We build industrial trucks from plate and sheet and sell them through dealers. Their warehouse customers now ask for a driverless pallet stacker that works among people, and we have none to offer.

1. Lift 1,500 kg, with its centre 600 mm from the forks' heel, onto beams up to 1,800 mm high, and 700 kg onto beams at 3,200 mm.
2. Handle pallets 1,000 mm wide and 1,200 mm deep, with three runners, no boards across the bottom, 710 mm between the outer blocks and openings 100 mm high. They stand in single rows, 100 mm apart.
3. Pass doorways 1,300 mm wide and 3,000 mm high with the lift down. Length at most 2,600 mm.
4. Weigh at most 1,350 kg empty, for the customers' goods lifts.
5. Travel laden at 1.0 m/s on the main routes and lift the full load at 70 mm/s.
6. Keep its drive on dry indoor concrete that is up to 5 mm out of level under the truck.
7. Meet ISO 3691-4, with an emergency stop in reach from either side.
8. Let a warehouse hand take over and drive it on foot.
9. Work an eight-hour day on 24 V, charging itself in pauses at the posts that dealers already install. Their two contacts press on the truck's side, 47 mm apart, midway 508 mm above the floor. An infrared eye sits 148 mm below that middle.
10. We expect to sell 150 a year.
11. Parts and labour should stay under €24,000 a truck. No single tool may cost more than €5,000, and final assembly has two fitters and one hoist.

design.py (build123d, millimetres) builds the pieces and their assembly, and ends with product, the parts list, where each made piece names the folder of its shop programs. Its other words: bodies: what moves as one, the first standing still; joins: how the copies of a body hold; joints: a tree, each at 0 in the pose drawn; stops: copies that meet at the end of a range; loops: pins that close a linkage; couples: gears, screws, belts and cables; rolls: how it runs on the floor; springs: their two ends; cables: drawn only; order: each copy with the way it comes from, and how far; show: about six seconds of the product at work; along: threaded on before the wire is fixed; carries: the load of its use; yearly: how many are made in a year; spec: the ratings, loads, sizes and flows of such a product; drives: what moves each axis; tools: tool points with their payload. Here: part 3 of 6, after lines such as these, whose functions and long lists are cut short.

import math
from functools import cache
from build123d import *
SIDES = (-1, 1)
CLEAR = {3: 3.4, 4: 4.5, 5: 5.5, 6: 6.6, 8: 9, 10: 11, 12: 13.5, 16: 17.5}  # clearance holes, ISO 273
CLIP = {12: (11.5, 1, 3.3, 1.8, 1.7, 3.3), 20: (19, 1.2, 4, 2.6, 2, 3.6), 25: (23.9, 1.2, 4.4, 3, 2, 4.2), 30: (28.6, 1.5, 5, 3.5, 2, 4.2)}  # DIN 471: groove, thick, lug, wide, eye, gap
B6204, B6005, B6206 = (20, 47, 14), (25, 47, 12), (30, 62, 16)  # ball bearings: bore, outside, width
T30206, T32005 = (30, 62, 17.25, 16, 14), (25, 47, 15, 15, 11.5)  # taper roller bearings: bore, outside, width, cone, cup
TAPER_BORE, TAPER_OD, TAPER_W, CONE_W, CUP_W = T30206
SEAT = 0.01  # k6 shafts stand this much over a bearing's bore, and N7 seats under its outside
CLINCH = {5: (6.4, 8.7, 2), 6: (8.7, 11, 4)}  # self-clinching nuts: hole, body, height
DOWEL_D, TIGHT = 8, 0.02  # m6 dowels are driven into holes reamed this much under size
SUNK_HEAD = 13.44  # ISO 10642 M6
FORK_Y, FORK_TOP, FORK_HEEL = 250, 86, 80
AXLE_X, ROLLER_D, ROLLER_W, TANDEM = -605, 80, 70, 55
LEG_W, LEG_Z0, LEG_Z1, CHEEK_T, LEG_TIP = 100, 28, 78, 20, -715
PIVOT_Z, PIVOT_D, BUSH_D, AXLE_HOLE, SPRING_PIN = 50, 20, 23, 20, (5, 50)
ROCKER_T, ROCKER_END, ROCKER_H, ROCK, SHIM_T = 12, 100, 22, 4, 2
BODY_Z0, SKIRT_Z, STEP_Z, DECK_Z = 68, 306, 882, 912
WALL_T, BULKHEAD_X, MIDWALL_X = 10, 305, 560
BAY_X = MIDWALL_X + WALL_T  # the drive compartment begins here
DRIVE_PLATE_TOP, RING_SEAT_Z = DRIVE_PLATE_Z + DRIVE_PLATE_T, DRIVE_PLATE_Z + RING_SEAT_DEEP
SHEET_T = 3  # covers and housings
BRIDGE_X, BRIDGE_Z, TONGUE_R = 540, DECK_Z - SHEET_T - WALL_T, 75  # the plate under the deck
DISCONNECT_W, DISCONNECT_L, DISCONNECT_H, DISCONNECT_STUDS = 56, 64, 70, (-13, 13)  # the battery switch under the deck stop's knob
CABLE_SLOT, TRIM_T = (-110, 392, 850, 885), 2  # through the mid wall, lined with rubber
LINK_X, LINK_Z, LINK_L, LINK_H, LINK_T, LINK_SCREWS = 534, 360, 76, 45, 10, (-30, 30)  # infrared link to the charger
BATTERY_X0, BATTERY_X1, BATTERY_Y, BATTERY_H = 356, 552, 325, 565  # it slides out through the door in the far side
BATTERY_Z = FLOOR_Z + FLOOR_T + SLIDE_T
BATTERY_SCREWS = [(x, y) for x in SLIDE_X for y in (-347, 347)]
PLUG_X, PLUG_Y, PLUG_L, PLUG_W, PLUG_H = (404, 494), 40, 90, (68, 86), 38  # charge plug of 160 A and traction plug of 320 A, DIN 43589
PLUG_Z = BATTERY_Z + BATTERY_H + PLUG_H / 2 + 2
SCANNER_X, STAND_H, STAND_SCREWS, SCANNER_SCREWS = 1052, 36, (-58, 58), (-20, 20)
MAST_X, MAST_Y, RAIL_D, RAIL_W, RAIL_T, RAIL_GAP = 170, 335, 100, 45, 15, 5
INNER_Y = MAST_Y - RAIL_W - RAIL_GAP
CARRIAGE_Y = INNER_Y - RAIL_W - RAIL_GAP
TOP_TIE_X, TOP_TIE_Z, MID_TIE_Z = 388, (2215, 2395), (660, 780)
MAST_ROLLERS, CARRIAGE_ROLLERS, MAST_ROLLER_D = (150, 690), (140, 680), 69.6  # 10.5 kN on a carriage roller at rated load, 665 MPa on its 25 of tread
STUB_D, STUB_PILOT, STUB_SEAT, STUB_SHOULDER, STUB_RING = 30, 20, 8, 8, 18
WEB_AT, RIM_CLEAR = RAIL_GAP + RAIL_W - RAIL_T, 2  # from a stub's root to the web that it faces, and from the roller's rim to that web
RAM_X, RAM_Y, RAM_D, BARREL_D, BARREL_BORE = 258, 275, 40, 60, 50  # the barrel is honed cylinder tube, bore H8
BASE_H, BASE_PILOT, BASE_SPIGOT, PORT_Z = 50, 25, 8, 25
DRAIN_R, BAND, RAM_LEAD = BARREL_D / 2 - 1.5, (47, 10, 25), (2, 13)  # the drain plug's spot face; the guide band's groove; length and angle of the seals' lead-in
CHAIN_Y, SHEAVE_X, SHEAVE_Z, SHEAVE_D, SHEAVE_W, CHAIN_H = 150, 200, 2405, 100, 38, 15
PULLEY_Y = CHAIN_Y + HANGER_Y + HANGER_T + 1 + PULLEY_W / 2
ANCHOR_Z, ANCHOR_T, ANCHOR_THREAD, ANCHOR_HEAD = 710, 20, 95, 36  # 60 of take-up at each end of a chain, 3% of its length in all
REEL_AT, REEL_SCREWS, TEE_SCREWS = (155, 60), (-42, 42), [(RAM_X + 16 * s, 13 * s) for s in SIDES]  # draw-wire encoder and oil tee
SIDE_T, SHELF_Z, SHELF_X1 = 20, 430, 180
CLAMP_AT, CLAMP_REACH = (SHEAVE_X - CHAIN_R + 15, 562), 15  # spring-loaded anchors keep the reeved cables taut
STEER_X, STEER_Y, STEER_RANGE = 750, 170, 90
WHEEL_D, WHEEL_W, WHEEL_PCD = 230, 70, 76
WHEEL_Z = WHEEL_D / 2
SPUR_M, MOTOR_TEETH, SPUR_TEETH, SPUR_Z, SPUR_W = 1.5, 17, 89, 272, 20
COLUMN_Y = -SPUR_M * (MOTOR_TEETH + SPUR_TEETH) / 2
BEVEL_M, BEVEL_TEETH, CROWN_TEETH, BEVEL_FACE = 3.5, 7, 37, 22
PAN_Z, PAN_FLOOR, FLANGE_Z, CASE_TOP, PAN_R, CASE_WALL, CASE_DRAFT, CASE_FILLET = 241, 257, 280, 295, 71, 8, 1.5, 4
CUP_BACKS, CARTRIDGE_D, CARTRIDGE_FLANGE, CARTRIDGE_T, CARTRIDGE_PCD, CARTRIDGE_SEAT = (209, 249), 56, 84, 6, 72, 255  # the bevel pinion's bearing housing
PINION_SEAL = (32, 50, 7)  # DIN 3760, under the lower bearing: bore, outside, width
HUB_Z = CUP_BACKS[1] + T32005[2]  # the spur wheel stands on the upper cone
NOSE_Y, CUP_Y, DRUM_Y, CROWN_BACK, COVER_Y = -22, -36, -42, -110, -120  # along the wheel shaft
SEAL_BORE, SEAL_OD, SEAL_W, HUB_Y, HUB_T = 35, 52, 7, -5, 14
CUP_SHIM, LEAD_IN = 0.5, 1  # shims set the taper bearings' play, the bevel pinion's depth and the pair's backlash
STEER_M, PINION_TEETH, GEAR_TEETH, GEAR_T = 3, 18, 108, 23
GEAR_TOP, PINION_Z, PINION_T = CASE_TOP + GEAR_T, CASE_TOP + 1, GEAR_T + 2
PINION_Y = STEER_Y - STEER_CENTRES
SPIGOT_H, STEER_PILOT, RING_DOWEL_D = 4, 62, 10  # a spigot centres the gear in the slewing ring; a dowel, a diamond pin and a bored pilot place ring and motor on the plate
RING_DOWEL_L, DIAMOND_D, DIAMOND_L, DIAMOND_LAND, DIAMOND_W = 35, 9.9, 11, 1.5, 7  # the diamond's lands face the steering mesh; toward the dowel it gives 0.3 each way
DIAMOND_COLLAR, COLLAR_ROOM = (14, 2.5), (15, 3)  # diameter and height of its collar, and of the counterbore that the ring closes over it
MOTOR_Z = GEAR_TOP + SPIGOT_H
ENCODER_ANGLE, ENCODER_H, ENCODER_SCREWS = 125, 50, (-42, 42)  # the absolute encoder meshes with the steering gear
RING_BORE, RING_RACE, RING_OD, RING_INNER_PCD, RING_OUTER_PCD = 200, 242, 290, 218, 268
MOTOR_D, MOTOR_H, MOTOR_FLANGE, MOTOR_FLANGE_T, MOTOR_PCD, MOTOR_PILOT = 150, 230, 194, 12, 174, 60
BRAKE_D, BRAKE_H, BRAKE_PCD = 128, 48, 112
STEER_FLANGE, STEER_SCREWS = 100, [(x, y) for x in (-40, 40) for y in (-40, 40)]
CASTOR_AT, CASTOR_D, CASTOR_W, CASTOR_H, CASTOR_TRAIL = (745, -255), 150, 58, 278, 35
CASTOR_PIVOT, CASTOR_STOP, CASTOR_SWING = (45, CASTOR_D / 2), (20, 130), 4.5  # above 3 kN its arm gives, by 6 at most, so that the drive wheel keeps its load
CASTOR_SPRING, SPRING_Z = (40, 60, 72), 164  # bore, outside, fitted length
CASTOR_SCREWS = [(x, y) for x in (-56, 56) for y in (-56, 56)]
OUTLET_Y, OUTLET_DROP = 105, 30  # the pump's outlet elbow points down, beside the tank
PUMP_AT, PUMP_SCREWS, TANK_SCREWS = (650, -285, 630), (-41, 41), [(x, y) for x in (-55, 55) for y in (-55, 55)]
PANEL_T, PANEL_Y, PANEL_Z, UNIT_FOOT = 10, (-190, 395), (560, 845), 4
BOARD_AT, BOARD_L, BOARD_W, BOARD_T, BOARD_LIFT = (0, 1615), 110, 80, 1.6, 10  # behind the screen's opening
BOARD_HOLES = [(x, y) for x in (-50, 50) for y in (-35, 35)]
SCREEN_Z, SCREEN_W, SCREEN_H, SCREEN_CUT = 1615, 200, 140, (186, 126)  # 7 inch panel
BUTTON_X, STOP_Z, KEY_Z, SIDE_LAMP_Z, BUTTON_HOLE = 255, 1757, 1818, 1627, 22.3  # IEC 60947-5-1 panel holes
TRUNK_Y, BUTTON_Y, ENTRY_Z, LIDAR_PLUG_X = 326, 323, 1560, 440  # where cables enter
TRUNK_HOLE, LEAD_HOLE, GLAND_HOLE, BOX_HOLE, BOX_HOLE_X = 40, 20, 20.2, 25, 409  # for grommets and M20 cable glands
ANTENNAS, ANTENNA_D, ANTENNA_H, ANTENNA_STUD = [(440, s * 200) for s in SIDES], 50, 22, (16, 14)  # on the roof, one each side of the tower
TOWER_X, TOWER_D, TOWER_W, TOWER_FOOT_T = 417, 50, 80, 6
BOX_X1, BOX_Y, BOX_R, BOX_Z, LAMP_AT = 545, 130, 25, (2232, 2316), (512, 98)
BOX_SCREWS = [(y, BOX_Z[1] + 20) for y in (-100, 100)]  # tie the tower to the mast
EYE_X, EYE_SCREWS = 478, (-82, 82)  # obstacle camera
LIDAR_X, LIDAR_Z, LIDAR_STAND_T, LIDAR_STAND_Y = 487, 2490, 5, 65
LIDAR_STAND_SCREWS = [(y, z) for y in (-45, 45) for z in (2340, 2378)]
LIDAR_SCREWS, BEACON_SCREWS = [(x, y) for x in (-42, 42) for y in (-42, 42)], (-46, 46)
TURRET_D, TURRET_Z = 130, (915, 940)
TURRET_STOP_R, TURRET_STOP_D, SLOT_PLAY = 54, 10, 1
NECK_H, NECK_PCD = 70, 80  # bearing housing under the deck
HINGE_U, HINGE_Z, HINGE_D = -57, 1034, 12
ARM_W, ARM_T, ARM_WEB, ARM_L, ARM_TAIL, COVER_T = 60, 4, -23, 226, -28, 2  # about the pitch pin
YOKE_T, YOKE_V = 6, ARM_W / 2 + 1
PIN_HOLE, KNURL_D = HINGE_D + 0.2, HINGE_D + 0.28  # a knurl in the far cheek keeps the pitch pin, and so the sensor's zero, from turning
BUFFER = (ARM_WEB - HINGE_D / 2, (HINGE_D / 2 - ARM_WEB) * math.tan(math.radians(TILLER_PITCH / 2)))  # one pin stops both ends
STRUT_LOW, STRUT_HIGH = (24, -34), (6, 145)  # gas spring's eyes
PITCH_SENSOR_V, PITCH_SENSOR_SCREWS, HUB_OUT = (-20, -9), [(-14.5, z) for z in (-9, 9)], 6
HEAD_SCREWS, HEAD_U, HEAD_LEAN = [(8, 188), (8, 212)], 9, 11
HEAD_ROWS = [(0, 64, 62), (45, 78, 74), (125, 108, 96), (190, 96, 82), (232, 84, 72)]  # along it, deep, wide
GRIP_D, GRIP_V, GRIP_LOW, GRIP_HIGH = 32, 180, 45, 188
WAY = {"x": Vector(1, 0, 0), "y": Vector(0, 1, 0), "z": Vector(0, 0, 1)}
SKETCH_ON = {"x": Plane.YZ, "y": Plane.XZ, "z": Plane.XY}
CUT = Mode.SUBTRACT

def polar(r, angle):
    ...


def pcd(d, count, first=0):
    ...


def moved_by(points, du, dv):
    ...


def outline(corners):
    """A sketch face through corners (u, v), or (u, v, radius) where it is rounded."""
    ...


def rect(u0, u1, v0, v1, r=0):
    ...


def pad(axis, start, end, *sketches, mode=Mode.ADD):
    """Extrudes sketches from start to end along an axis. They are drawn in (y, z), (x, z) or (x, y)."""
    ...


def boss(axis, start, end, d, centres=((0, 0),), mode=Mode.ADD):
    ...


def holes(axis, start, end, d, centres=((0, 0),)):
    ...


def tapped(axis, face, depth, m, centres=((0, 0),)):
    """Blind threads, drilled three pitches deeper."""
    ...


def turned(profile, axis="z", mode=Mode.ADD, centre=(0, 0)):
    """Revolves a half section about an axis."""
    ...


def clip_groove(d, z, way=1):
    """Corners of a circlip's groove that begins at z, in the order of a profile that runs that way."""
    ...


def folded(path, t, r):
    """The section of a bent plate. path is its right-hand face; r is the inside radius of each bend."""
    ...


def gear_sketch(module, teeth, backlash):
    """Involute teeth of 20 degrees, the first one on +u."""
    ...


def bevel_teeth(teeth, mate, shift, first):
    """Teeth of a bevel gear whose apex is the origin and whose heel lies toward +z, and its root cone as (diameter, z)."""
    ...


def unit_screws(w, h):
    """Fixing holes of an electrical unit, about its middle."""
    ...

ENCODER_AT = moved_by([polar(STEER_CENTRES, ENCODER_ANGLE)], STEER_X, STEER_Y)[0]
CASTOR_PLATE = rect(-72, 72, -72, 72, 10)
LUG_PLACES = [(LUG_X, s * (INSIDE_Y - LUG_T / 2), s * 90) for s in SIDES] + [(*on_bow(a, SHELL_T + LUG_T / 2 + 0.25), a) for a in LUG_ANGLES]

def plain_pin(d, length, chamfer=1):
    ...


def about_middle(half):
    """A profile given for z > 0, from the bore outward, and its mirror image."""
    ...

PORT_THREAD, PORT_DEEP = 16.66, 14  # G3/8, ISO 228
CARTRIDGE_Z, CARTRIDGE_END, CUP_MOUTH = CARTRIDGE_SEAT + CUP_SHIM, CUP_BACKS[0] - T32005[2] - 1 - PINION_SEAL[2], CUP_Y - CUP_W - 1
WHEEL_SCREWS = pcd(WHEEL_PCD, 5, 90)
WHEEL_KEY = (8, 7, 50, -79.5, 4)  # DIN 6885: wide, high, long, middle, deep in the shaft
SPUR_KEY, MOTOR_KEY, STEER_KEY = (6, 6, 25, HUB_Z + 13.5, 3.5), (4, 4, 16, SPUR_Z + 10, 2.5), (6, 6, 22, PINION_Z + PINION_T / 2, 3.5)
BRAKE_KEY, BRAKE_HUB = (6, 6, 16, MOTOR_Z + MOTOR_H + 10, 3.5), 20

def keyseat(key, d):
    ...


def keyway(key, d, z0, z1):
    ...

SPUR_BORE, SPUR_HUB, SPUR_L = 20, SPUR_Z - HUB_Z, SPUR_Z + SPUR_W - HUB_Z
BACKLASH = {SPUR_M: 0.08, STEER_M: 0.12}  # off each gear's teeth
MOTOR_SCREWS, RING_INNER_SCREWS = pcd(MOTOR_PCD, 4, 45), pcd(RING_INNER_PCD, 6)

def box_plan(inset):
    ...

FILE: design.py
@cache
def make_box_floor():
    with BuildPart() as floor:
        pad("z", 0, SHEET_T, box_plan(SHEET_T + 0.2))
        holes("z", 0, SHEET_T, 38, [(TOWER_X, 0)])
        holes("z", 0, SHEET_T, BUTTON_HOLE, [LAMP_AT])
    return floor.part


@cache
def make_box_roof():
    with BuildPart() as roof:
        pad("z", 0, SHEET_T, box_plan(SHEET_T + 0.2))
        for y, _ in BOX_SCREWS:
            pad("z", 0, SHEET_T, rect(TOP_TIE_X, TOP_TIE_X + 10, y - 16, y + 16), mode=CUT)
            pad("y", y - 12, y + 12, folded([(TOP_TIE_X, 34), (TOP_TIE_X, 0), (TOP_TIE_X + 10, 0)], SHEET_T, SHEET_T))
        holes("x", TOP_TIE_X, TOP_TIE_X + SHEET_T, CLEAR[6] + 1, moved_by(BOX_SCREWS, 0, SHEET_T - BOX_Z[1]))
        holes("z", 0, SHEET_T, BOX_HOLE, [(BOX_HOLE_X, 0)])
        holes("z", 0, SHEET_T, CLINCH[5][0], [(EYE_X, y) for y in EYE_SCREWS])
    return roof.part


@cache
def make_lidar_stand():
    with BuildPart() as stand:
        pad("y", -LIDAR_STAND_Y, LIDAR_STAND_Y, folded([(LIDAR_X + 60, LIDAR_Z), (TOP_TIE_X, LIDAR_Z), (TOP_TIE_X, BOX_Z[1] + 6)], LIDAR_STAND_T, LIDAR_STAND_T))
        holes("x", TOP_TIE_X, TOP_TIE_X + LIDAR_STAND_T, CLEAR[8], LIDAR_STAND_SCREWS)
        holes("z", LIDAR_Z - LIDAR_STAND_T, LIDAR_Z, CLEAR[5], moved_by(LIDAR_SCREWS, LIDAR_X, 0))
        holes("z", LIDAR_Z - LIDAR_STAND_T, LIDAR_Z, 4, [(LIDAR_X, y) for y in BEACON_SCREWS])
        holes("z", LIDAR_Z - LIDAR_STAND_T, LIDAR_Z, 14, [(LIDAR_PLUG_X, 0)])
    return stand.part


@cache
def make_io_board():
    """Switches lamps, horn and lowering valve, reads the switches, and talks CAN."""
    with BuildPart() as board:
        pad("z", 0, BOARD_T, rect(-BOARD_L / 2, BOARD_L / 2, -BOARD_W / 2, BOARD_W / 2))
        holes("z", 0, BOARD_T, 3.2, BOARD_HOLES)
    return board.part


# Tiller
NECK_SEAT = B6005[1] - SEAT
NECK = [(41, B6005[2] - NECK_H), (NECK_SEAT, B6005[2] - NECK_H), (NECK_SEAT, -NECK_H, 0.6), (66, -NECK_H, 1), (66, -10), (96, -10, 1), (96, 0, 0.5), (NECK_SEAT, 0, 0.6), (NECK_SEAT, -B6005[2]), (41, -B6005[2])]
SPINDLE_TOP = TURRET_Z[1] - BRIDGE_Z - 5
SPINDLE = [(12, -NECK_H - 20, 0.5), (B6005[0] + SEAT, -NECK_H - 20, 1), *clip_groove(B6005[0] + SEAT, -NECK_H, -1)[::-1], (B6005[0] + SEAT, 0), (31, 0, 0.5), (31, TURRET_Z[0] - BRIDGE_Z),
           (27.95, TURRET_Z[0] - BRIDGE_Z), (27.95, SPINDLE_TOP, 1), (12, SPINDLE_TOP, 0.5)]
TURRET_H = TURRET_Z[1] - TURRET_Z[0]
TURRET = [(28, 0, 0.5), (TURRET_D, 0, 1), (TURRET_D, TURRET_H, 4), (28, TURRET_H, 0.5)]
ANGLE_SCREWS = pcd(57, 2, 90)
YOKE = [(7, -94), (109, -94), (83, -25, 60), (46, 55, 30), (10, 68, 30), (-43, 52, 30), (-68, 24, 30), (-70, -20, 40), (-50, -60, 30), (7, -84)]  # about the pitch pin
ARM_SIDE = [(ARM_WEB, ARM_TAIL), (12, ARM_TAIL, 10), (44, 70, 40), (33, 160, 200), (40, ARM_L), (ARM_WEB, ARM_L)]
PITCH_PINS, YOKE_PINS = [(0, 0), BUFFER], [(-36, -42), (74, -68)]  # hinge and stop go through the cheeks; the others space them


@cache
def make_tiller_neck():
    with BuildPart() as neck:
        turned(NECK)
        holes("z", -10, 0, CLEAR[6], pcd(NECK_PCD, 4, 45))
        tapped("z", -NECK_H, 10, 4, ANGLE_SCREWS)
    return neck.part


@cache
def make_tiller_spindle():
    with BuildPart() as spindle:
        turned(SPINDLE)
    return spindle.part


@cache
def make_turret():
    with BuildPart() as turret:
        turned(TURRET)
        holes("z", 0, TURRET_H, TURRET_STOP_D - TIGHT, [(TURRET_STOP_R, 0)])
    return turret.part


@cache
def make_tiller_yoke():
    with BuildPart() as yoke:
        pad("y", 0, YOKE_T, YOKE)
        holes("y", 0, YOKE_T, CLEAR[6], YOKE_PINS)
        holes("y", 0, YOKE_T, PIN_HOLE, PITCH_PINS)
        holes("y", 0, YOKE_T, 6.2, [STRUT_LOW])
    return yoke.part


YOKE_PIN, PIN_END, PIN_THREAD = plain_pin(HINGE_D, 2 * YOKE_V), YOKE_V + YOKE_T, 13
PITCH_PIN = [(0, -PIN_END), (HINGE_D - 0.04, -PIN_END, 0.5), (HINGE_D - 0.04, YOKE_V), (KNURL_D, YOKE_V + 0.6), (KNURL_D, PIN_END, 0.5), (0, PIN_END)]


def tapped_pin(profile, m):
    with BuildPart() as pin:
        turned(profile)
        for s in SIDES:
            tapped("z", s * profile[-1][1], -s * PIN_THREAD, m)
    return pin.part


@cache
def make_yoke_pin():
    return tapped_pin(YOKE_PIN, 6)


@cache
def make_pitch_pin():
    return tapped_pin(PITCH_PIN, 8)


@cache
def make_tiller_arm():
    v = ARM_W / 2
    with BuildPart() as arm:
        pad("z", ARM_TAIL, ARM_L, folded([(50, v), (ARM_WEB, v), (ARM_WEB, -v), (50, -v)], ARM_T, ARM_T))
        pad("y", -v, v, ARM_SIDE, mode=Mode.INTERSECT)
        holes("y", -v, v, HINGE_D + 2)
        holes("y", -v, v, 6.2, [STRUT_HIGH])
        holes("y", -v, v, CLEAR[6], HEAD_SCREWS)
        holes("x", ARM_WEB, ARM_WEB + ARM_T, CLEAR[4], PITCH_SENSOR_SCREWS)
    return arm.part


@cache
def make_arm_cover():
    """Closes the arm's open side above the gas spring's swing."""
    with BuildPart() as cover:
        pad("y", ARM_T - ARM_W / 2, ARM_W / 2 - ARM_T, folded([(40, 85), (32, 160), (39, ARM_L - 0.5)], COVER_T, 40))
    return cover.part


# Bought parts, to their catalogue sizes
HEADS = {"ISO4762": {3: (5.5, 3, 2.5), 4: (7, 4, 3), 5: (8.5, 5, 4), 6: (10, 6, 5), 8: (13, 8, 6), 10: (16, 10, 8), 12: (18, 12, 10), 16: (24, 16, 14)},
         "ISO7380": {4: (7.6, 2.2, 2.5), 5: (9.5, 2.75, 3), 6: (10.5, 3.3, 4), 8: (14, 4.4, 5)}}  # across, high, key
NUTS = {6: (10, 5.2), 12: (18, 6), 16: (24, 14.8)}  # across flats, high
SHAFT_WASHER, SHAFT_NUT_H = (17, 30, 3), 8  # ISO 7089 and ISO 4035, M16


def hexagon(across):
    return pcd(across / math.cos(math.pi / 6), 6)


@cache
def make_screw(standard, m, length):
    across, high, key = HEADS[standard][m]
    head = [(across, high, 0.1 * m)] if standard == "ISO4762" else [(across, 0.15 * high), (0.85 * across, 0.55 * high), (0.5 * across, high)]
    with BuildPart() as screw:
        turned([(0, -length), (m, -length, min(0.6, 0.12 * m)), (m, 0), (across, 0), *head, (0, high)])
        pad("z", 0.45 * high, high, hexagon(key), mode=CUT)
    return screw.part


@cache
def make_sunk_screw(length):
    with BuildPart() as screw:
        turned([(0, -length), (6, -length, 0.6), (6, 3 - SUNK_HEAD / 2), (SUNK_HEAD, 0), (0, 0)])
        pad("z", -2.5, 0, hexagon(4), mode=CUT)
    return screw.part


@cache
def make_nut(m, insert=0, thin=None):
    across, high = NUTS[m][0], thin or NUTS[m][1]
    with BuildPart() as nut:
        pad("z", 0, high, hexagon(across))
        if insert:
            boss("z", high, high + insert, 0.9 * across)
        holes("z", 0, high + insert, m)
    return nut.part


@cache
def make_clinch_nut(m):
    hole, body, high = CLINCH[m]
    with BuildPart() as nut:
        turned([(m, -0.9), (hole, -0.9), (hole, 0), (body, 0), (body, high), (m, high)])
    return nut.part


@cache
def make_grommet(hole, bore):
    with BuildPart() as grommet:
        turned([(bore, -2, 0.8), (hole + 3, -2, 0.8), (hole + 3, 0), (hole, 0), (hole, SHEET_T), (hole + 3, SHEET_T), (hole + 3, SHEET_T + 2, 0.8), (bore, SHEET_T + 2, 0.8)])
    return grommet.part


@cache
def make_edge_trim():
    """A rubber channel round the mid wall's cable slot."""
    y0, y1, z0, z1 = CABLE_SLOT
    grown = lambda by: rect(y0 - by, y1 + by, z0 - by, z1 + by, 15 + by)
    with BuildPart() as trim:
        pad("x", -TRIM_T, WALL_T + TRIM_T, grown(3))
        pad("x", 0, WALL_T, grown(3), mode=CUT)
        pad("x", 0, WALL_T, grown(0))
        pad("x", -TRIM_T, WALL_T + TRIM_T, grown(-TRIM_T), mode=CUT)
    return trim.part


@cache
def make_ring(bore, outside, high):
    """A shim, sleeve, bush or seal."""
    with BuildPart() as ring:
        turned([(bore, 0), (outside, 0), (outside, high), (bore, high)])
    return ring.part


@cache
def make_dowel(d, length):
    with BuildPart() as dowel:
        turned([(0, 0), (d, 0, 0.5), (d, length, 0.5), (0, length)])
    return dowel.part


@cache
def make_diamond_pin():
    """A collared locating pin whose head is relieved along x, and bears on two lands."""
    shank = RING_DOWEL_L - DIAMOND_L - COLLAR_ROOM[1]
    collar, neck = DIAMOND_COLLAR[0], shank + DIAMOND_COLLAR[1]
    land = math.sqrt(DIAMOND_D ** 2 - DIAMOND_LAND ** 2) / 2
    with BuildPart() as pin:
        turned([(0, 0), (RING_DOWEL_D, 0, 0.5), (RING_DOWEL_D, shank), (collar, shank), (collar, neck), (DIAMOND_D, neck), (DIAMOND_D, RING_DOWEL_L, LEAD_IN), (0, RING_DOWEL_L)])
        for s in SIDES:
            relief = [(DIAMOND_LAND / 2, -land), (RING_DOWEL_D, -land), (RING_DOWEL_D, land), (DIAMOND_LAND / 2, land), (DIAMOND_W / 2, 0)]
            pad("z", neck, RING_DOWEL_L, [(s * u, s * v) for u, v in relief], mode=CUT)
    return pin.part

@cache
def make_circlip(d):
    root, t, lug, wide, eye, gap = CLIP[d]
    with BuildPart() as clip:
        boss("z", 0, t, root + 1.6 * wide, [(0, 0.2 * wide)])
        pad("z", 0, t, rect(-gap / 2 - 2 * eye, gap / 2 + 2 * eye, -d, -0.3 * root))
        boss("z", 0, t, root + 2 * lug, mode=Mode.INTERSECT)
        holes("z", 0, t, root)
        pad("z", 0, t, rect(-gap / 2, gap / 2, -d, 0), mode=CUT)
        holes("z", 0, t, eye, [(s * (gap / 2 + eye), -math.sqrt((root / 2 + lug - eye) ** 2 - (gap / 2 + eye) ** 2)) for s in SIDES])
    return clip.part


@cache
def make_o_ring(bore, cord):
    with BuildPart() as ring:
        Torus((bore + cord) / 2, cord / 2)
    return ring.part


@cache
def make_key(key):
    wide, high, long, middle, _ = key
    with BuildPart() as bar:
        pad("x", 0, high, rect(-wide / 2, wide / 2, middle - long / 2, middle + long / 2, wide / 2))
    return bar.part


@cache
def make_inner_ring(bearing):
    bore, outside, wide = bearing
    with BuildPart() as ring:
        turned([(bore, 0, 0.5), (bore + 0.32 * (outside - bore), 0), (bore + 0.32 * (outside - bore), wide), (bore, wide, 0.5)])
    return ring.part


@cache
def make_outer_ring(bearing):
    """With its balls and seals."""
    bore, outside, wide = bearing
    lip, land = bore + 0.32 * (outside - bore) + 0.1, outside - 0.25 * (outside - bore)
    with BuildPart() as ring:
        turned([(lip, 0.6), (land, 0.6), (land, 0), (outside, 0, 0.3), (outside, wide, 0.3), (land, wide), (land, wide - 0.6), (lip, wide - 0.6)])
    return ring.part


def taper_race(bearing, z):
    bore, outside, _, _, cup = bearing
    return bore + (outside - bore) * (0.61 + 0.215 * z / cup)


@cache
def make_taper_cup(bearing):
    _, outside, _, _, cup = bearing
    with BuildPart() as ring:
        turned([(taper_race(bearing, 0), 0), (outside, 0, 0.6), (outside, cup), (taper_race(bearing, cup), cup)])
    return ring.part


@cache
def make_taper_cone(bearing):
    """With its rollers and cage."""
    bore, outside, wide, cone, cup = bearing
    front, small, large = wide - cone, bore + 0.25 * (outside - bore), bore + 0.47 * (outside - bore)
    with BuildPart() as ring:
        turned([(bore, front), (small, front), (small + 1, front + 1.5), *[(taper_race(bearing, z) - 0.1, z) for z in (front + 1.5, cup)], (large + 1, wide - 1.5), (large, wide), (bore, wide)])
    return ring.part


@cache
def make_mast_roller():
    start, end = RAIL_GAP - STUB_SHOULDER, WEB_AT - RIM_CLEAR - STUB_SHOULDER
    with BuildPart() as roller:
        turned([(42.1, 0.5), (52, 0.5), (52, start), (MAST_ROLLER_D, start, 1.5), (MAST_ROLLER_D, end, 1.5), (52, end), (52, STUB_RING - 0.5), (42.1, STUB_RING - 0.5)])
    return roller.part


@cache
def make_load_roller():
    floor = ROLLER_W / 2 - B6204[2]
    with BuildPart() as roller:
        turned(about_middle([(42, floor), (B6204[1] - SEAT, floor), (B6204[1] - SEAT, ROLLER_W / 2, 0.5), (ROLLER_D, ROLLER_W / 2, 3)]))
    return roller.part


@cache
def make_drive_wheel():
    half = WHEEL_W / 2
    with BuildPart() as wheel:
        turned([(50, HUB_Y), (140, HUB_Y), (165, -half), (WHEEL_D, -half, 4), (WHEEL_D, half, 4), (165, half), (140, HUB_Y + 12), (50, HUB_Y + 12)])
        holes("z", HUB_Y, HUB_Y + 12, CLEAR[10], WHEEL_SCREWS)
    return wheel.part


PINION_THREAD = (SPUR_Z + SPUR_W - 0.5 - WHEEL_Z, CASE_TOP + 11 - WHEEL_Z)  # M16 x 1.5


@cache
def make_bevel_pinion():
    """Shaft and pinion in one; the apex of its cone is the origin."""
    teeth, root = bevel_teeth(BEVEL_TEETH, CROWN_TEETH, 0.5, 0)
    low, step, top = CUP_BACKS[0] - T32005[2] - WHEEL_Z, HUB_Z - 0.5 - WHEEL_Z, PINION_THREAD[0]
    with BuildPart() as pinion:
        turned([(0, root[0][1]), *root, (root[1][0], root[1][1] + 1), (PINION_SEAL[0], CARTRIDGE_END - 1 - WHEEL_Z), (PINION_SEAL[0], low, 0.8), (T32005[0] + SEAT, low),
                (T32005[0] + SEAT, step, 0.8), (SPUR_BORE, step), (SPUR_BORE, top, 0.5), (16, top), (16, PINION_THREAD[1], 1), (0, PINION_THREAD[1])])
        add(teeth)
        keyseat((*SPUR_KEY[:3], SPUR_KEY[3] - WHEEL_Z, SPUR_KEY[4]), SPUR_BORE)
    return pinion.part


@cache
def make_crown_wheel():
    teeth, root = bevel_teeth(CROWN_TEETH, BEVEL_TEETH, -0.5, 90 + 180 / CROWN_TEETH)
    front, back = COLUMN_Y - CUP_Y + TAPER_W, COLUMN_Y - CROWN_BACK
    with BuildPart() as crown:
        turned([(TAPER_BORE, front, 0.5), (44, front), (44, 14), (74, 14), *root, (root[1][0], back - 4), (44, back - 3), (44, back), (TAPER_BORE, back, 0.5)])
        add(teeth)
        keyway(WHEEL_KEY, TAPER_BORE, front, back)
    return crown.part


@cache
def make_traction_stator():
    """Finned frame, end shields, windings and terminal block."""
    with BuildPart() as stator:
        turned([(20.1, -8), (MOTOR_PILOT - 0.05, -8, 1), (MOTOR_PILOT - 0.05, 0), (MOTOR_FLANGE, 0), (MOTOR_FLANGE, MOTOR_FLANGE_T), (MOTOR_D - 12, MOTOR_FLANGE_T), (MOTOR_D - 12, MOTOR_H - 30),
                (MOTOR_D, MOTOR_H - 30), (MOTOR_D, MOTOR_H, 3), (20.1, MOTOR_H), (20.1, MOTOR_H - 22), (82, MOTOR_H - 22), (82, 22), (20.1, 22)])
        pad("z", 30, MOTOR_H - 30, *[Rot(0, 0, a) * outline(rect(MOTOR_D / 2 - 8, MOTOR_D / 2, -2, 2)) for a in range(0, 360, 15)])
        pad("z", MOTOR_H - 62, MOTOR_H - 22, rect(MOTOR_D / 2 - 12, MOTOR_D / 2 + 16, -42, 42, 4))
        holes("z", 0, MOTOR_FLANGE_T, CLEAR[8], MOTOR_SCREWS)
        holes("z", MOTOR_H - 14, MOTOR_H, 6, pcd(BRAKE_PCD, 3, 60))
    return stator.part


@cache
def make_traction_rotor():
    low, shoulder = SPUR_Z - 1 - MOTOR_Z, SPUR_Z + SPUR_W + 1 - MOTOR_Z
    with BuildPart() as rotor:
        turned([(0, low - 4), (12, low - 4, 0.5), *clip_groove(12, low, -1)[::-1], (12, shoulder), (20, shoulder), (20, 22.2), (30, 22.2), (30, 40), (81, 40), (81, MOTOR_H - 40), (30, MOTOR_H - 40),
                (30, MOTOR_H - 22.2), (20, MOTOR_H - 22.2), *clip_groove(20, MOTOR_H + BRAKE_HUB), (20, MOTOR_H + BRAKE_HUB + 5, 1), (0, MOTOR_H + BRAKE_HUB + 5)])
        for key, d in ((MOTOR_KEY, 12), (BRAKE_KEY, 20)):
            keyseat((*key[:3], key[3] - MOTOR_Z, key[4]), d)
    return rotor.part


@cache
def make_brake_body():
    with BuildPart() as body:
        turned([(35, 9.2), (BRAKE_D, 9.2), (BRAKE_D, BRAKE_H, 1.5), (35, BRAKE_H)])
        boss("z", 0, 10, 10, pcd(BRAKE_PCD, 3, 60))
        holes("z", 0, BRAKE_H, 6.4, pcd(BRAKE_PCD, 3, 60))
    return body.part


@cache
def make_brake_disc():
    with BuildPart() as disc:
        turned([(20, 0.1), (100, 0.1), (100, 9.1), (34, 9.1), (34, BRAKE_HUB), (20, BRAKE_HUB)])
        keyway(BRAKE_KEY, 20, 0, BRAKE_HUB)
    return disc.part


RING_H = RING_SEAT_Z - GEAR_TOP
RING_BALLS = [(RING_RACE, RING_H / 2 - 6), (RING_RACE + 10, RING_H / 2), (RING_RACE, RING_H / 2 + 6)]


@cache
def make_slewing_inner():
    """With its balls and lip seals."""
    with BuildPart() as ring:
        turned([(RING_BORE, 0, 1), (RING_RACE - 0.1, 0), *moved_by(RING_BALLS, -0.1, 0), (RING_RACE - 0.1, RING_H - 2), (RING_BORE, RING_H - 2, 1)])
        holes("z", 0, RING_H, CLEAR[8], RING_INNER_SCREWS)
        holes("z", RING_H - 11, RING_H, 14, RING_INNER_SCREWS)
    return ring.part


@cache
def make_slewing_outer():
    with BuildPart() as ring:
        turned([(RING_RACE, 2), (RING_OD, 2, 1), (RING_OD, RING_H, 1), (RING_RACE, RING_H), *RING_BALLS[::-1]])
        holes("z", 2, RING_H, 10, pcd(RING_OUTER_PCD, 8, 22.5))
        holes("z", 2, RING_H, RING_DOWEL_D + TIGHT, pcd(RING_OUTER_PCD, 2))
    return ring.part


@cache
def make_steering_motor():
    """Planetary gearbox, motor and encoder cap."""
    with BuildPart() as motor:
        turned([(25.1, -16), (STEER_PILOT - 0.05, -16, 1), (STEER_PILOT - 0.05, 0), (88, 0), (88, 95, 2), (80, 95), (80, 235, 3), (60, 235), (60, 262, 3), (0, 262), (0, 40), (40.1, 40), (40.1, 20), (25.1, 20)])
        pad("z", 0, 12, rect(-STEER_FLANGE / 2, STEER_FLANGE / 2, -STEER_FLANGE / 2, STEER_FLANGE / 2, 8))
        holes("z", -16, 20, 25.1)
        holes("z", 0, 12, CLEAR[8], STEER_SCREWS)
        pad("z", 190, 225, rect(-56, -36, -16, 16, 3))
    return motor.part


@cache
def make_steering_output():
    low, shoulder = PINION_Z - DRIVE_PLATE_TOP, PINION_Z + PINION_T - DRIVE_PLATE_TOP
    with BuildPart() as shaft:
        turned([(0, low - 5), (20, low - 5, 1), *clip_groove(20, low, -1)[::-1], (20, shoulder), (25, shoulder), (25, 20.1), (40, 20.1), (40, 39.9), (0, 39.9)])
        keyseat((*STEER_KEY[:3], STEER_KEY[3] - DRIVE_PLATE_TOP, STEER_KEY[4]), 20)
    return shaft.part


@cache
def make_steering_encoder():
    with BuildPart() as encoder:
        turned([(12.1, -16), (STEER_PILOT - 0.05, -16, 1), (STEER_PILOT - 0.05, 0), (70, 0), (70, 5), (58, 5), (58, ENCODER_H, 2), (0, ENCODER_H), (0, 15), (24.1, 15), (24.1, 5), (12.1, 5)])
        pad("z", 0, 5, *[rect(-9, 9, s * 25, s * (ENCODER_SCREWS[1] + 8), 6) for s in SIDES])
        holes("z", 0, 5, CLEAR[6], [(0, y) for y in ENCODER_SCREWS])
    return encoder.part


@cache
def make_encoder_pinion():
    """With the encoder's shaft."""
    low = PINION_Z + 8 - DRIVE_PLATE_TOP
    with BuildPart() as pinion:
        pad("z", low, low + 10, gear_sketch(STEER_M, PINION_TEETH, BACKLASH[STEER_M]))
        turned([(0, low), (12, low), (12, 5.1), (24, 5.1), (24, 14.9), (0, 14.9)])
    return pinion.part


@cache
def make_castor_plate():
    with BuildPart() as plate:
        pad("z", CASTOR_H - 8, CASTOR_H, CASTOR_PLATE)
        turned([(0, CASTOR_H - 8), (40, CASTOR_H - 8), (40, CASTOR_H - 22), (56, CASTOR_H - 22), (56, CASTOR_H - 28), (0, CASTOR_H - 28)])
        holes("z", CASTOR_H - 8, CASTOR_H, CLEAR[10], CASTOR_SCREWS)
    return plate.part


CASTOR_AXLE, SPRING_TOP, SWING_Y = (-CASTOR_TRAIL, CASTOR_D / 2), SPRING_Z + CASTOR_SPRING[2], CASTOR_W / 2 + 8.2


@cache
def make_castor_fork():
    """The swivel head, with two legs that carry the arm's pivot and the slot for its stop."""
    top, y, (px, pz) = CASTOR_H - 8.1, SWING_Y + 0.2, CASTOR_PIVOT
    reach, start = math.dist(CASTOR_PIVOT, CASTOR_STOP), math.degrees(math.atan2(CASTOR_STOP[1] - pz, CASTOR_STOP[0] - px))
    slack = math.degrees(0.1 / reach)
    with BuildSketch() as slot:
        SlotArc(Edge.make_three_point_arc(*moved_by([polar(reach, start - a) for a in (slack, CASTOR_SWING / 2, CASTOR_SWING - slack)], px, pz)), 14.2)
    with BuildPart() as fork:
        pad("y", -y - 7, y + 7, [(px - 24, pz - 22, 16), (px + 22, pz - 22, 16), (px + 22, 150), (48, SPRING_TOP + 10), (-70, SPRING_TOP + 10), (-70, SPRING_TOP - 6), (-4, 170, 60), (-4, 120)])
        pad("y", -y, y, rect(-100, 100, 0, SPRING_TOP), mode=CUT)
        boss("z", SPRING_TOP + 10, top, 90)
        boss("z", SPRING_TOP - 6, SPRING_TOP, CASTOR_SPRING[0] - 4, [(-CASTOR_TRAIL, 0)])
        turned([(0, top), (40.1, top), (40.1, top - 13.8), (56.2, top - 13.8), (56.2, top - 20.2), (0, top - 20.2)], mode=CUT)
        holes("y", -y - 7, y + 7, 20.1, [CASTOR_PIVOT])
        pad("y", -y - 7, y + 7, slot.face(), mode=CUT)
    return fork.part


@cache
def make_castor_arm():
    """Two cheeks with the wheel's axle, bridged over the wheel by the spring's seat."""
    y, (px, pz), (ax, az) = CASTOR_W / 2 + 0.2, CASTOR_PIVOT, CASTOR_AXLE
    with BuildPart() as arm:
        pad("y", -SWING_Y, SWING_Y, [(ax - 22, az - 20, 16), (px + 20, pz - 20, 16), (px + 20, pz + 25, 16), (5, SPRING_Z), (ax - 33, SPRING_Z)])
        pad("y", -y, y, rect(-100, 100, 0, SPRING_Z - 8), mode=CUT)
        boss("z", SPRING_Z, SPRING_Z + 6, CASTOR_SPRING[0] - 4, [(ax, 0)])
        boss("y", -SWING_Y - 5, SWING_Y + 5, 20, [CASTOR_AXLE])
        for s in SIDES:
            boss("y", s * SWING_Y, s * (SWING_Y + 9), 20, [CASTOR_PIVOT])
            boss("y", s * SWING_Y, s * (SWING_Y + 9), 14, [CASTOR_STOP])
    return arm.part


@cache
def make_castor_wheel():
    with BuildPart() as wheel:
        turned(about_middle([(20.1, CASTOR_W / 2), (55, CASTOR_W / 2), (62, 12), (110, 12), (118, CASTOR_W / 2 - 2), (CASTOR_D, CASTOR_W / 2 - 2, 5)]))
    return wheel.part


PUMP_BACK = BAY_X + WALL_T - PUMP_AT[0]


@cache
def make_power_pack():
    """Valve block, with the motor above it, lowering valve, pressure sensor and relief valve at its front, and a G3/8 elbow in its outlet."""
    with BuildPart() as pack:
        pad("z", -30, 30, rect(PUMP_BACK, 68, -65, 65, 4))
        turned([(0, 30), (126, 30), (126, 205), (130, 205), (130, 238, 6), (0, 238)])
        boss("x", 68, 128, 36, [(-28, 0)])
        boss("x", 68, 108, 20, [(4, 0)])
        pad("x", 68, 86, moved_by(hexagon(22), 30, 0))
        boss("x", 55, 80, 12, [(y, 185) for y in (-20, 20)])
        holes("x", PUMP_BACK, PUMP_BACK + 20, 10, [(y, 0) for y in PUMP_SCREWS])
        pad("y", 65, 85, hexagon(22))
        pad("y", 85, OUTLET_Y + 10, rect(-9, 9, -9, 9, 3))
        boss("z", -OUTLET_DROP, 0, 16, [(0, OUTLET_Y)])
        holes("z", -30, 30, CLEAR[6], TANK_SCREWS)
    return pack.part


@cache
def make_oil_tank():
    """9.4 l inside, filled to 8. The rams draw 4.4 l, which leaves 85 of oil over its floor at full lift."""
    with BuildPart() as tank:
        pad("z", -255, -30, rect(-72, 200, -85, 85, 28))
        fillet(tank.edges().group_by(Axis.Z)[0], 14)
        boss("z", -30, -8, 34, [(175, 0)])  # filler with breather and dipstick
        holes("z", -44, -30, 6, TANK_SCREWS)
    return tank.part


@cache
def make_port_fitting():
    """Hose-burst valve in a straight G3/8 stud."""
    with BuildPart() as fitting:
        turned([(7, -12), (PORT_THREAD, -12, 1), (PORT_THREAD, 0), (22, 0), (22, 4), (16, 4), (16, 30), (7, 30)])
        pad("z", 4, 14, hexagon(22))
        holes("z", 4, 14, 7)
    return fitting.part


@cache
def make_oil_plug():
    with BuildPart() as plug:
        turned([(0, -12), (12, -12, 1), (12, 0), (17, 0), (17, 3, 0.5), (0, 3)])
        pad("z", -4, 3, hexagon(6), mode=CUT)
    return plug.part


@cache
def make_vent_plug():
    with BuildPart() as plug:
        turned([(0, -12), (12, -12, 1), (12, 0), (14, 0), (14, 12, 1.5), (0, 12)])
        pad("z", 0, 6, hexagon(17))
        holes("z", -12, 10, 4)
        holes("x", -7, 7, 2, [(0, 8.5)])
    return plug.part


@cache
def make_oil_tee():
    with BuildPart() as tee:
        pad("z", 0, 40, rect(-24, 24, -20, 20, 3))
        boss("y", -38, 38, 16, [(0, PORT_Z)])
        boss("x", 24, 42, 16, [(0, PORT_Z)])
        holes("z", 0, 40, CLEAR[6], moved_by(TEE_SCREWS, -RAM_X, 0))
    return tee.part


@cache
def make_chain_anchor():
    """Head for the leaf chain, with its pin, on a threaded shank."""
    with BuildPart() as anchor:
        turned([(0, -45), (16, -45, 1), (16, ANCHOR_THREAD), (0, ANCHOR_THREAD)])
        pad("y", -12, 12, rect(-11, 11, ANCHOR_THREAD, ANCHOR_THREAD + ANCHOR_HEAD, 5))
        boss("y", -15, 15, 6, [(0, ANCHOR_THREAD + ANCHOR_HEAD - 10)])
    return anchor.part


# One corner of each nose is its key. The charge plug's is too high for the traction socket, and the traction plug's too wide for the charge socket
PLUG_NOSES = [(-16, -15), (24, -15), (24, 15), (-24, 15), (-24, -7)], [(-32, -12), (32, -12), (32, 4), (24, 12), (-32, 12)]


@cache
def make_battery():
    top = BATTERY_H
    with BuildPart() as battery:
        pad("z", 0, top, rect(BATTERY_X0, BATTERY_X1, -BATTERY_Y, BATTERY_Y, 8))
        pad("z", 0, 8, rect(BATTERY_X0 + 5, BATTERY_X1 - 5, -BATTERY_Y - 40, BATTERY_Y + 40, 6))
        pad("z", top, top + PLUG_H + 4, rect(BATTERY_X0 + 6, BATTERY_X1 - 6, PLUG_Y, PLUG_Y + PLUG_L, 3))  # sockets, fuses and charge contactor
        pad("y", PLUG_Y, PLUG_Y + 30, *[moved_by(nose, x, PLUG_Z - BATTERY_Z) for nose, x in zip(PLUG_NOSES, PLUG_X)], mode=CUT)
        middle, eyes = (BATTERY_X0 + BATTERY_X1) / 2, [(s * 250, top + 12) for s in SIDES]  # for the hoist, outside the truck
        boss("x", middle - 5, middle + 5, 36, eyes)
        holes("x", middle - 5, middle + 5, 18, eyes)
        holes("z", 0, 8, CLEAR[10], BATTERY_SCREWS)
    return battery.part


@cache
def make_guide_band():
    wide = BAND[2] - BAND[1] - 0.2
    with BuildPart() as band:
        add(make_ring(BAND[0], BARREL_BORE - 0.1, wide))
        pad("z", 0, wide, rect(0, BARREL_BORE, -1.5, 1.5), mode=CUT)
    return band.part


def plug_body(k):
    half = PLUG_W[k] / 2
    pad("y", -PLUG_L, 0, rect(-half, half, -PLUG_H / 2, PLUG_H / 2, 5))
    pad("y", 0, 28, PLUG_NOSES[k])
    pad("y", 10 - PLUG_L, 40 - PLUG_L, rect(13 - half, half - 13, PLUG_H / 2 - 8, PLUG_H / 2), mode=CUT)  # finger grip


@cache
def make_charge_plug():
    with BuildPart() as plug:
        plug_body(0)
    return plug.part


@cache
def make_battery_plug():
    with BuildPart() as plug:
        plug_body(1)
    return plug.part


@cache
def make_disconnect():
    """The contacts that the deck stop's knob opens, with two studs for the battery's lead; it screws onto the knob's neck, against its nut."""
    with BuildPart() as block:
        pad("z", -DISCONNECT_H, -SHEET_T - 6, rect(-DISCONNECT_W / 2, DISCONNECT_W / 2, -DISCONNECT_L / 2, DISCONNECT_L / 2, 5))
        boss("y", DISCONNECT_L / 2, DISCONNECT_L / 2 + 10, 10, [(x, -45) for x in DISCONNECT_STUDS])
        holes("z", -44.5, -16, 19.2)
        holes("z", -16, 0, 22)
    return block.part


@cache
def make_unit(w, h, deep, fins=0):
    """A controller, contactor or the like on its base plate, with terminals along its front."""
    with BuildPart() as unit:
        pad("x", 0, UNIT_FOOT, rect(-w / 2, w / 2, -h / 2, h / 2, 4))
        pad("x", UNIT_FOOT, deep, rect(2 - w / 2, w / 2 - 2, 18 - h / 2, h / 2 - 18, 6))
        pad("x", deep, deep + 8, rect(8 - w / 2, w / 2 - 8, 24 - h / 2, 42 - h / 2, 2))
        if fins:
            pad("x", deep - 10, deep, *[rect(u - 2.5, u + 2.5, 50 - h / 2, h / 2) for u in range(14 - w // 2, w // 2 - 10, 10)], mode=CUT)
        holes("x", 0, UNIT_FOOT, CLEAR[5], unit_screws(w, h))
    return unit.part


@cache
def make_eared_case(long, wide, high, pitch, m):
    """A small sensor's case on z = 0, with two ears along y."""
    with BuildPart() as case:
        pad("z", 0, high, rect(-wide / 2, wide / 2, -long / 2, long / 2, 6))
        chamfer(case.edges().group_by(Axis.Z)[-1], 2)
        pad("z", 0, 4, rect(-10, 10, -pitch / 2 - 8, pitch / 2 + 8, 5))
        holes("z", 0, 4, CLEAR[m], [(0, s * pitch / 2) for s in SIDES])
    return case.part


@cache
def make_barrel_sensor(length):
    """M12 x 1 barrel; it senses at z = 0."""
    with BuildPart() as sensor:
        turned([(0, 0), (12, 0, 0.6), (12, length, 1), (7, length), (7, length + 8), (0, length + 8)])
    return sensor.part


@cache
def make_button(head, high):
    """Operator for a 22.3 hole, with its contacts behind the panel."""
    with BuildPart() as button:
        cap = [(29.5, 11), (18, 11), (18, high - 18), (head, high - 16), (head, high - 6), (0.6 * head, high)] if head > 30 else [(head, 6), (22, 8), (22, high, 1.5)]
        turned([(0, -44), (19, -44), (19, -16), (22, -16), (22, 0), (29.5, 0), *cap, (0, high)])
    return button.part


@cache
def make_screen_case():
    with BuildPart() as case:
        pad("x", 0, 6, rect(-SCREEN_W / 2, SCREEN_W / 2, -SCREEN_H / 2, SCREEN_H / 2, 6))
        pad("x", -34, 0, rect(0.5 - SCREEN_CUT[0] / 2, SCREEN_CUT[0] / 2 - 0.5, 0.5 - SCREEN_CUT[1] / 2, SCREEN_CUT[1] / 2 - 0.5, 2))
        pad("x", 3, 6, rect(-77, 77, -49, 49), mode=CUT)
    return case.part


@cache
def make_screen_glass():
    with BuildPart() as glass:
        pad("x", 3, 5, rect(-77, 77, -49, 49))
    return glass.part


@cache
def make_screen_clamp():
    with BuildPart() as clamp:
        pad("x", -SHEET_T - 6, -SHEET_T, rect(-SCREEN_W / 2, SCREEN_W / 2, -SCREEN_H / 2, SCREEN_H / 2, 4))
        pad("x", -SHEET_T - 6, 0, rect(0.5 - SCREEN_CUT[0] / 2, SCREEN_CUT[0] / 2 - 0.5, 0.5 - SCREEN_CUT[1] / 2, SCREEN_CUT[1] / 2 - 0.5, 2), mode=CUT)
    return clamp.part


@cache
def make_lidar_base():
    with BuildPart() as base:
        pad("z", 0, 108, rect(-58, 58, -53, 53, 22))
        chamfer(base.edges().group_by(Axis.Z)[-1], 5)
        holes("z", 0, 10, 5, LIDAR_SCREWS)
    return base.part


@cache
def make_scanner_base():
    with BuildPart() as base:
        pad("z", 0, 50, rect(-30, 30, -30, 30, 9))
        chamfer(base.edges().group_by(Axis.Z)[-1], 3)
        holes("z", 0, 8, 4, [(x, 0) for x in SCANNER_SCREWS])
    return base.part


@cache
def make_optic(d, high):
    """A scanner's window or a lamp's dome."""
    with BuildPart() as optic:
        turned([(0, 0), (d - 6, 0), (d, 0.8 * high), (0.8 * d, high), (0, high)])
    return optic.part


@cache
def make_beacon_base():
    with BuildPart() as base:
        boss("z", 0, 14, 76)
        pad("z", 0, 4, rect(-9, 9, -54, 54, 8))
        holes("z", 0, 4, CLEAR[4], [(0, y) for y in BEACON_SCREWS])
    return base.part


@cache
def make_antenna():
    """A low radome on a hollow stud, through which its lead comes."""
    d, long = ANTENNA_STUD
    with BuildPart() as antenna:
        turned([(0, -long), (d, -long, 1), (d, 0), (ANTENNA_D, 0), (ANTENNA_D - 4, ANTENNA_H), (0, ANTENNA_H)])
        fillet(antenna.edges().group_by(Axis.Z)[-1], 8)
    return antenna.part


@cache
def make_charge_link():
    with BuildPart() as link:
        pad("z", 0, LINK_T, rect(-LINK_L / 2, LINK_L / 2, -LINK_H / 2, LINK_H / 2, 5))
        pad("z", LINK_T - 1.5, LINK_T, rect(-21, 21, -13, 13, 3), mode=CUT)
        holes("z", 0, LINK_T, CLEAR[4], [(x, 0) for x in LINK_SCREWS])
        holes("z", 5, LINK_T, 8, [(x, 0) for x in LINK_SCREWS])
    return link.part


@cache
def make_angle_sensor():
    with BuildPart() as sensor:
        turned([(34, 0), (66, 0), (66, -14, 1), (31.1, -14), (31.1, -4), (34, -4)])
        holes("z", -14, 0, CLEAR[4], ANGLE_SCREWS)
    return sensor.part


@cache
def make_pitch_sensor():
    """On the hinge pin inside the arm; the truck drives by hand only while the tiller's head leads the bumper, and brakes when it is fully down."""
    web = ARM_WEB + ARM_T
    with BuildPart() as sensor:
        pad("y", *PITCH_SENSOR_V, [(web, -15), (15, -15, 14), (15, 15, 14), (web, 15)])
        holes("y", *PITCH_SENSOR_V, 18.1)
        holes("x", web, web + 8, 4, PITCH_SENSOR_SCREWS)
    return sensor.part


@cache
def make_sensor_rotor(shaft, long):
    """Slides on its shaft; a set screw in the hub that stands out of the sensor holds it."""
    with BuildPart() as rotor:
        turned([(shaft + 0.02, -HUB_OUT), (shaft + 6, -HUB_OUT, 0.3), (shaft + 6, long), (shaft + 0.02, long)])
        holes("x", 0, shaft, 3, [(0, -HUB_OUT / 2)])
    return rotor.part


@cache
def make_set_screw():
    with BuildPart() as screw:
        turned([(0, -3), (3, -3, 0.35), (3, 0), (0, 0)])
        pad("z", -1.2, 0, hexagon(1.5), mode=CUT)
    return screw.part


@cache
def make_cable_gland():
    """M20 x 1.5, with its sealing ring and dome nut."""
    with BuildPart() as gland:
        turned([(0, -9), (20, -9, 1), (20, 0), (24, 0), (24, 20), (17, 27), (0, 27)])
        for z in (1, 13):
            pad("z", z, z + 6, hexagon(25))
        holes("z", -9, 27, 7.2)
    return gland.part


@cache
def make_cable_gland_nut():
    with BuildPart() as nut:
        pad("z", 0, 6, hexagon(26))
        holes("z", 0, 6, 20)
    return nut.part


@cache
def make_cable_clip():
    """Inside its case a spring draws the cable's clamp down."""
    out = CARRIAGE_Y - SIDE_T - PULLEY_Y
    with BuildPart() as clip:
        pad("z", 0, 1.6, rect(-CLAMP_REACH, 6, -6, 6))
        pad("y", -30, 30, rect(-CLAMP_REACH - 9, -CLAMP_REACH + 9, 0, out + 8, 1.5))
        holes("y", -30, 30, 7, [(-CLAMP_REACH, out)])
        holes("z", 0, 1.6, 5.3)
    return clip.part


@cache
def make_flanged_bush():
    with BuildPart() as bush:
        turned([(HINGE_D, 0), (HINGE_D + 8, 0), (HINGE_D + 8, 0.9), (HINGE_D + 2, 0.9), (HINGE_D + 2, 7), (HINGE_D, 7)])
    return bush.part


def strut_eye():
    boss("y", -2.9, 2.9, 12)
    pad("y", -2.9, 2.9, rect(0, 16, -4, 4))
    holes("y", -3, 3, 6.1)


@cache
def make_strut_tube():
    with BuildPart() as tube:
        strut_eye()
        turned([(0, 16), (15, 16, 1), (15, 106, 1), (6.1, 106), (6.1, 98), (12, 98), (12, 20), (0, 20)], "x")
    return tube.part


@cache
def make_strut_rod():
    reach = 185 - 98  # its piston meets the tube's end at 185 between the eyes
    with BuildPart() as rod:
        strut_eye()
        turned([(0, 16), (6, 16), (6, reach), (11.9, reach), (11.9, reach + 8), (0, reach + 8)], "x")
    return rod.part


HEAD_AXIS = Plane((HEAD_U, 0, ARM_L), x_dir=(math.cos(math.radians(HEAD_LEAN)), 0, -math.sin(math.radians(HEAD_LEAN))), z_dir=(math.sin(math.radians(HEAD_LEAN)), 0, math.cos(math.radians(HEAD_LEAN))))


def head_section(along, deep, wide):
    face = outline(rect(-deep / 2, deep / 2, -wide / 2, wide / 2, 0.3 * wide))
    return Pos(HEAD_U, 0, ARM_L) * face if not along else HEAD_AXIS.offset(along) * face


@cache
def make_tiller_head():
    """The shell with both grips, and the spigot that goes into the arm."""
    with BuildPart() as head:
        loft([head_section(*row) for row in HEAD_ROWS])
        for s in SIDES:
            grip = outline([(s * 10, GRIP_LOW - 12), (s * (GRIP_V - 30), GRIP_LOW + 8, 45), (s * (GRIP_V + 5), GRIP_HIGH, 45), (s * 10, GRIP_HIGH)])
            path = Wire([e for e in grip.edges() if abs(e.center().X) > 11])
            path = Plane(HEAD_AXIS.origin, x_dir=(0, 1, 0), z_dir=HEAD_AXIS.x_dir) * path
            sweep(Plane(path @ 0, z_dir=path % 0) * Face(Wire.make_circle(GRIP_D / 2)), path)
        pad("z", ARM_L - 52, ARM_L, rect(ARM_WEB + ARM_T + 0.5, 29, ARM_T - ARM_W / 2, ARM_W / 2 - ARM_T, 5))
        for s in SIDES:
            holes("y", s * 12, s * ARM_W / 2, 6, HEAD_SCREWS)
    return head.part


@cache
def make_belly_switch():
    along, deep, wide = HEAD_ROWS[-1]
    with BuildPart() as switch:
        loft([head_section(along, deep, wide), head_section(along + 20, deep - 6, wide - 4), head_section(along + 34, deep - 36, wide - 18)])
    return switch.part


@cache
def make_throttle():
    """A butterfly that turns on the grip beside the head."""
    with BuildPart() as wing:
        pad("y", -13, 13, [(-30, -26, 18), (30, -26, 18), (46, 30, 10), (0, 34, 30), (-46, 30, 10)])
        chamfer(wing.edges().filter_by(Plane.XZ), 3)
        holes("y", -13, 13, GRIP_D)
    return wing.part


# Places
def on(way, level, points=((0, 0),)):
    """Places on a face square to an axis, each with its own z along way, such as "-y"."""
    axis, sign = way[1], int(way[0] + "1")
    return [Plane(SKETCH_ON[axis].from_local_coords(p) + WAY[axis] * level, x_dir=WAY["y" if axis == "x" else "x"], z_dir=WAY[axis] * sign).location for p in points]


def outward(y, points=((0, 0),)):
    """The same places on the near and on the far side, facing out."""
    return on("-y", -y, points) + on("+y", y, points)


def within(frames, places):
    return [frame * place for frame in frames for place in places]


def screws(standard, m, length, places):
    return [at * make_screw(standard, m, length) for at in places]


def strut_end(eye, other):
    way = Vector(other[0] - eye[0], 0, other[1] - eye[1]).normalized()
    return HINGE * Plane((eye[0], 0, eye[1]), x_dir=way, z_dir=way.cross(WAY["y"])).location


CAP, BUTTON = "ISO4762", "ISO7380"
HERE, HALF_TURN, OVER = Location(), Rot(0, 0, 180), Rot(180, 0, 0)
LEGS = [Pos(0, s * FORK_Y, 0) for s in SIDES]
ROLLERS = within(LEGS, on("+y", 0, [(AXLE_X + s * TANDEM, ROLLER_D / 2) for s in SIDES]))
ROCKERS = within(LEGS, [Pos(AXLE_X, y, PIVOT_Z) for y in (1 - LEG_W / 2, LEG_W / 2 - 1 - ROCKER_T)])
ROLLER_SEATS = within(ROLLERS, [Pos(0, 0, z) for z in (-ROLLER_W / 2, ROLLER_W / 2 - B6204[2])])
LUGS = [Pos(x, y, BODY_Z0) * Rot(0, 0, a) for x, y, a in LUG_PLACES]
DRIVE, CASTOR = Pos(STEER_X, STEER_Y, 0), Pos(*CASTOR_AT, 0)
COLUMN, STEERING = DRIVE * Pos(0, COLUMN_Y, 0) * Rot(0, 0, -90), Pos(STEER_X, PINION_Y, 0)
ROTOR = DRIVE * Rot(0, 0, -90)
AXLE = DRIVE * on("+y", 0, [(0, WHEEL_Z)])[0]

TAPERS = [AXLE * Pos(0, 0, CUP_Y) * OVER, AXLE * Pos(0, 0, CROWN_BACK - TAPER_W)]
PINION_TAPERS = [COLUMN * Pos(0, 0, CUP_BACKS[0]) * OVER, COLUMN * Pos(0, 0, CUP_BACKS[1])]
ENCODER = Pos(*ENCODER_AT, DRIVE_PLATE_TOP) * Rot(0, 0, ENCODER_ANGLE + 180)
STUBS = outward(INNER_Y, [(MAST_X, z) for z in MAST_ROLLERS]) + outward(CARRIAGE_Y, [(MAST_X, z) for z in CARRIAGE_ROLLERS])
SHEAVES = outward(CHAIN_Y, [(SHEAVE_X, SHEAVE_Z)])
SHEAVE_SEATS = within(SHEAVES, [Pos(0, 0, z) for z in (-SHEAVE_W / 2, SHEAVE_W / 2 - B6206[2])])
RAMS = [Pos(RAM_X, -RAM_Y, 0), Pos(RAM_X, RAM_Y, 0) * HALF_TURN]
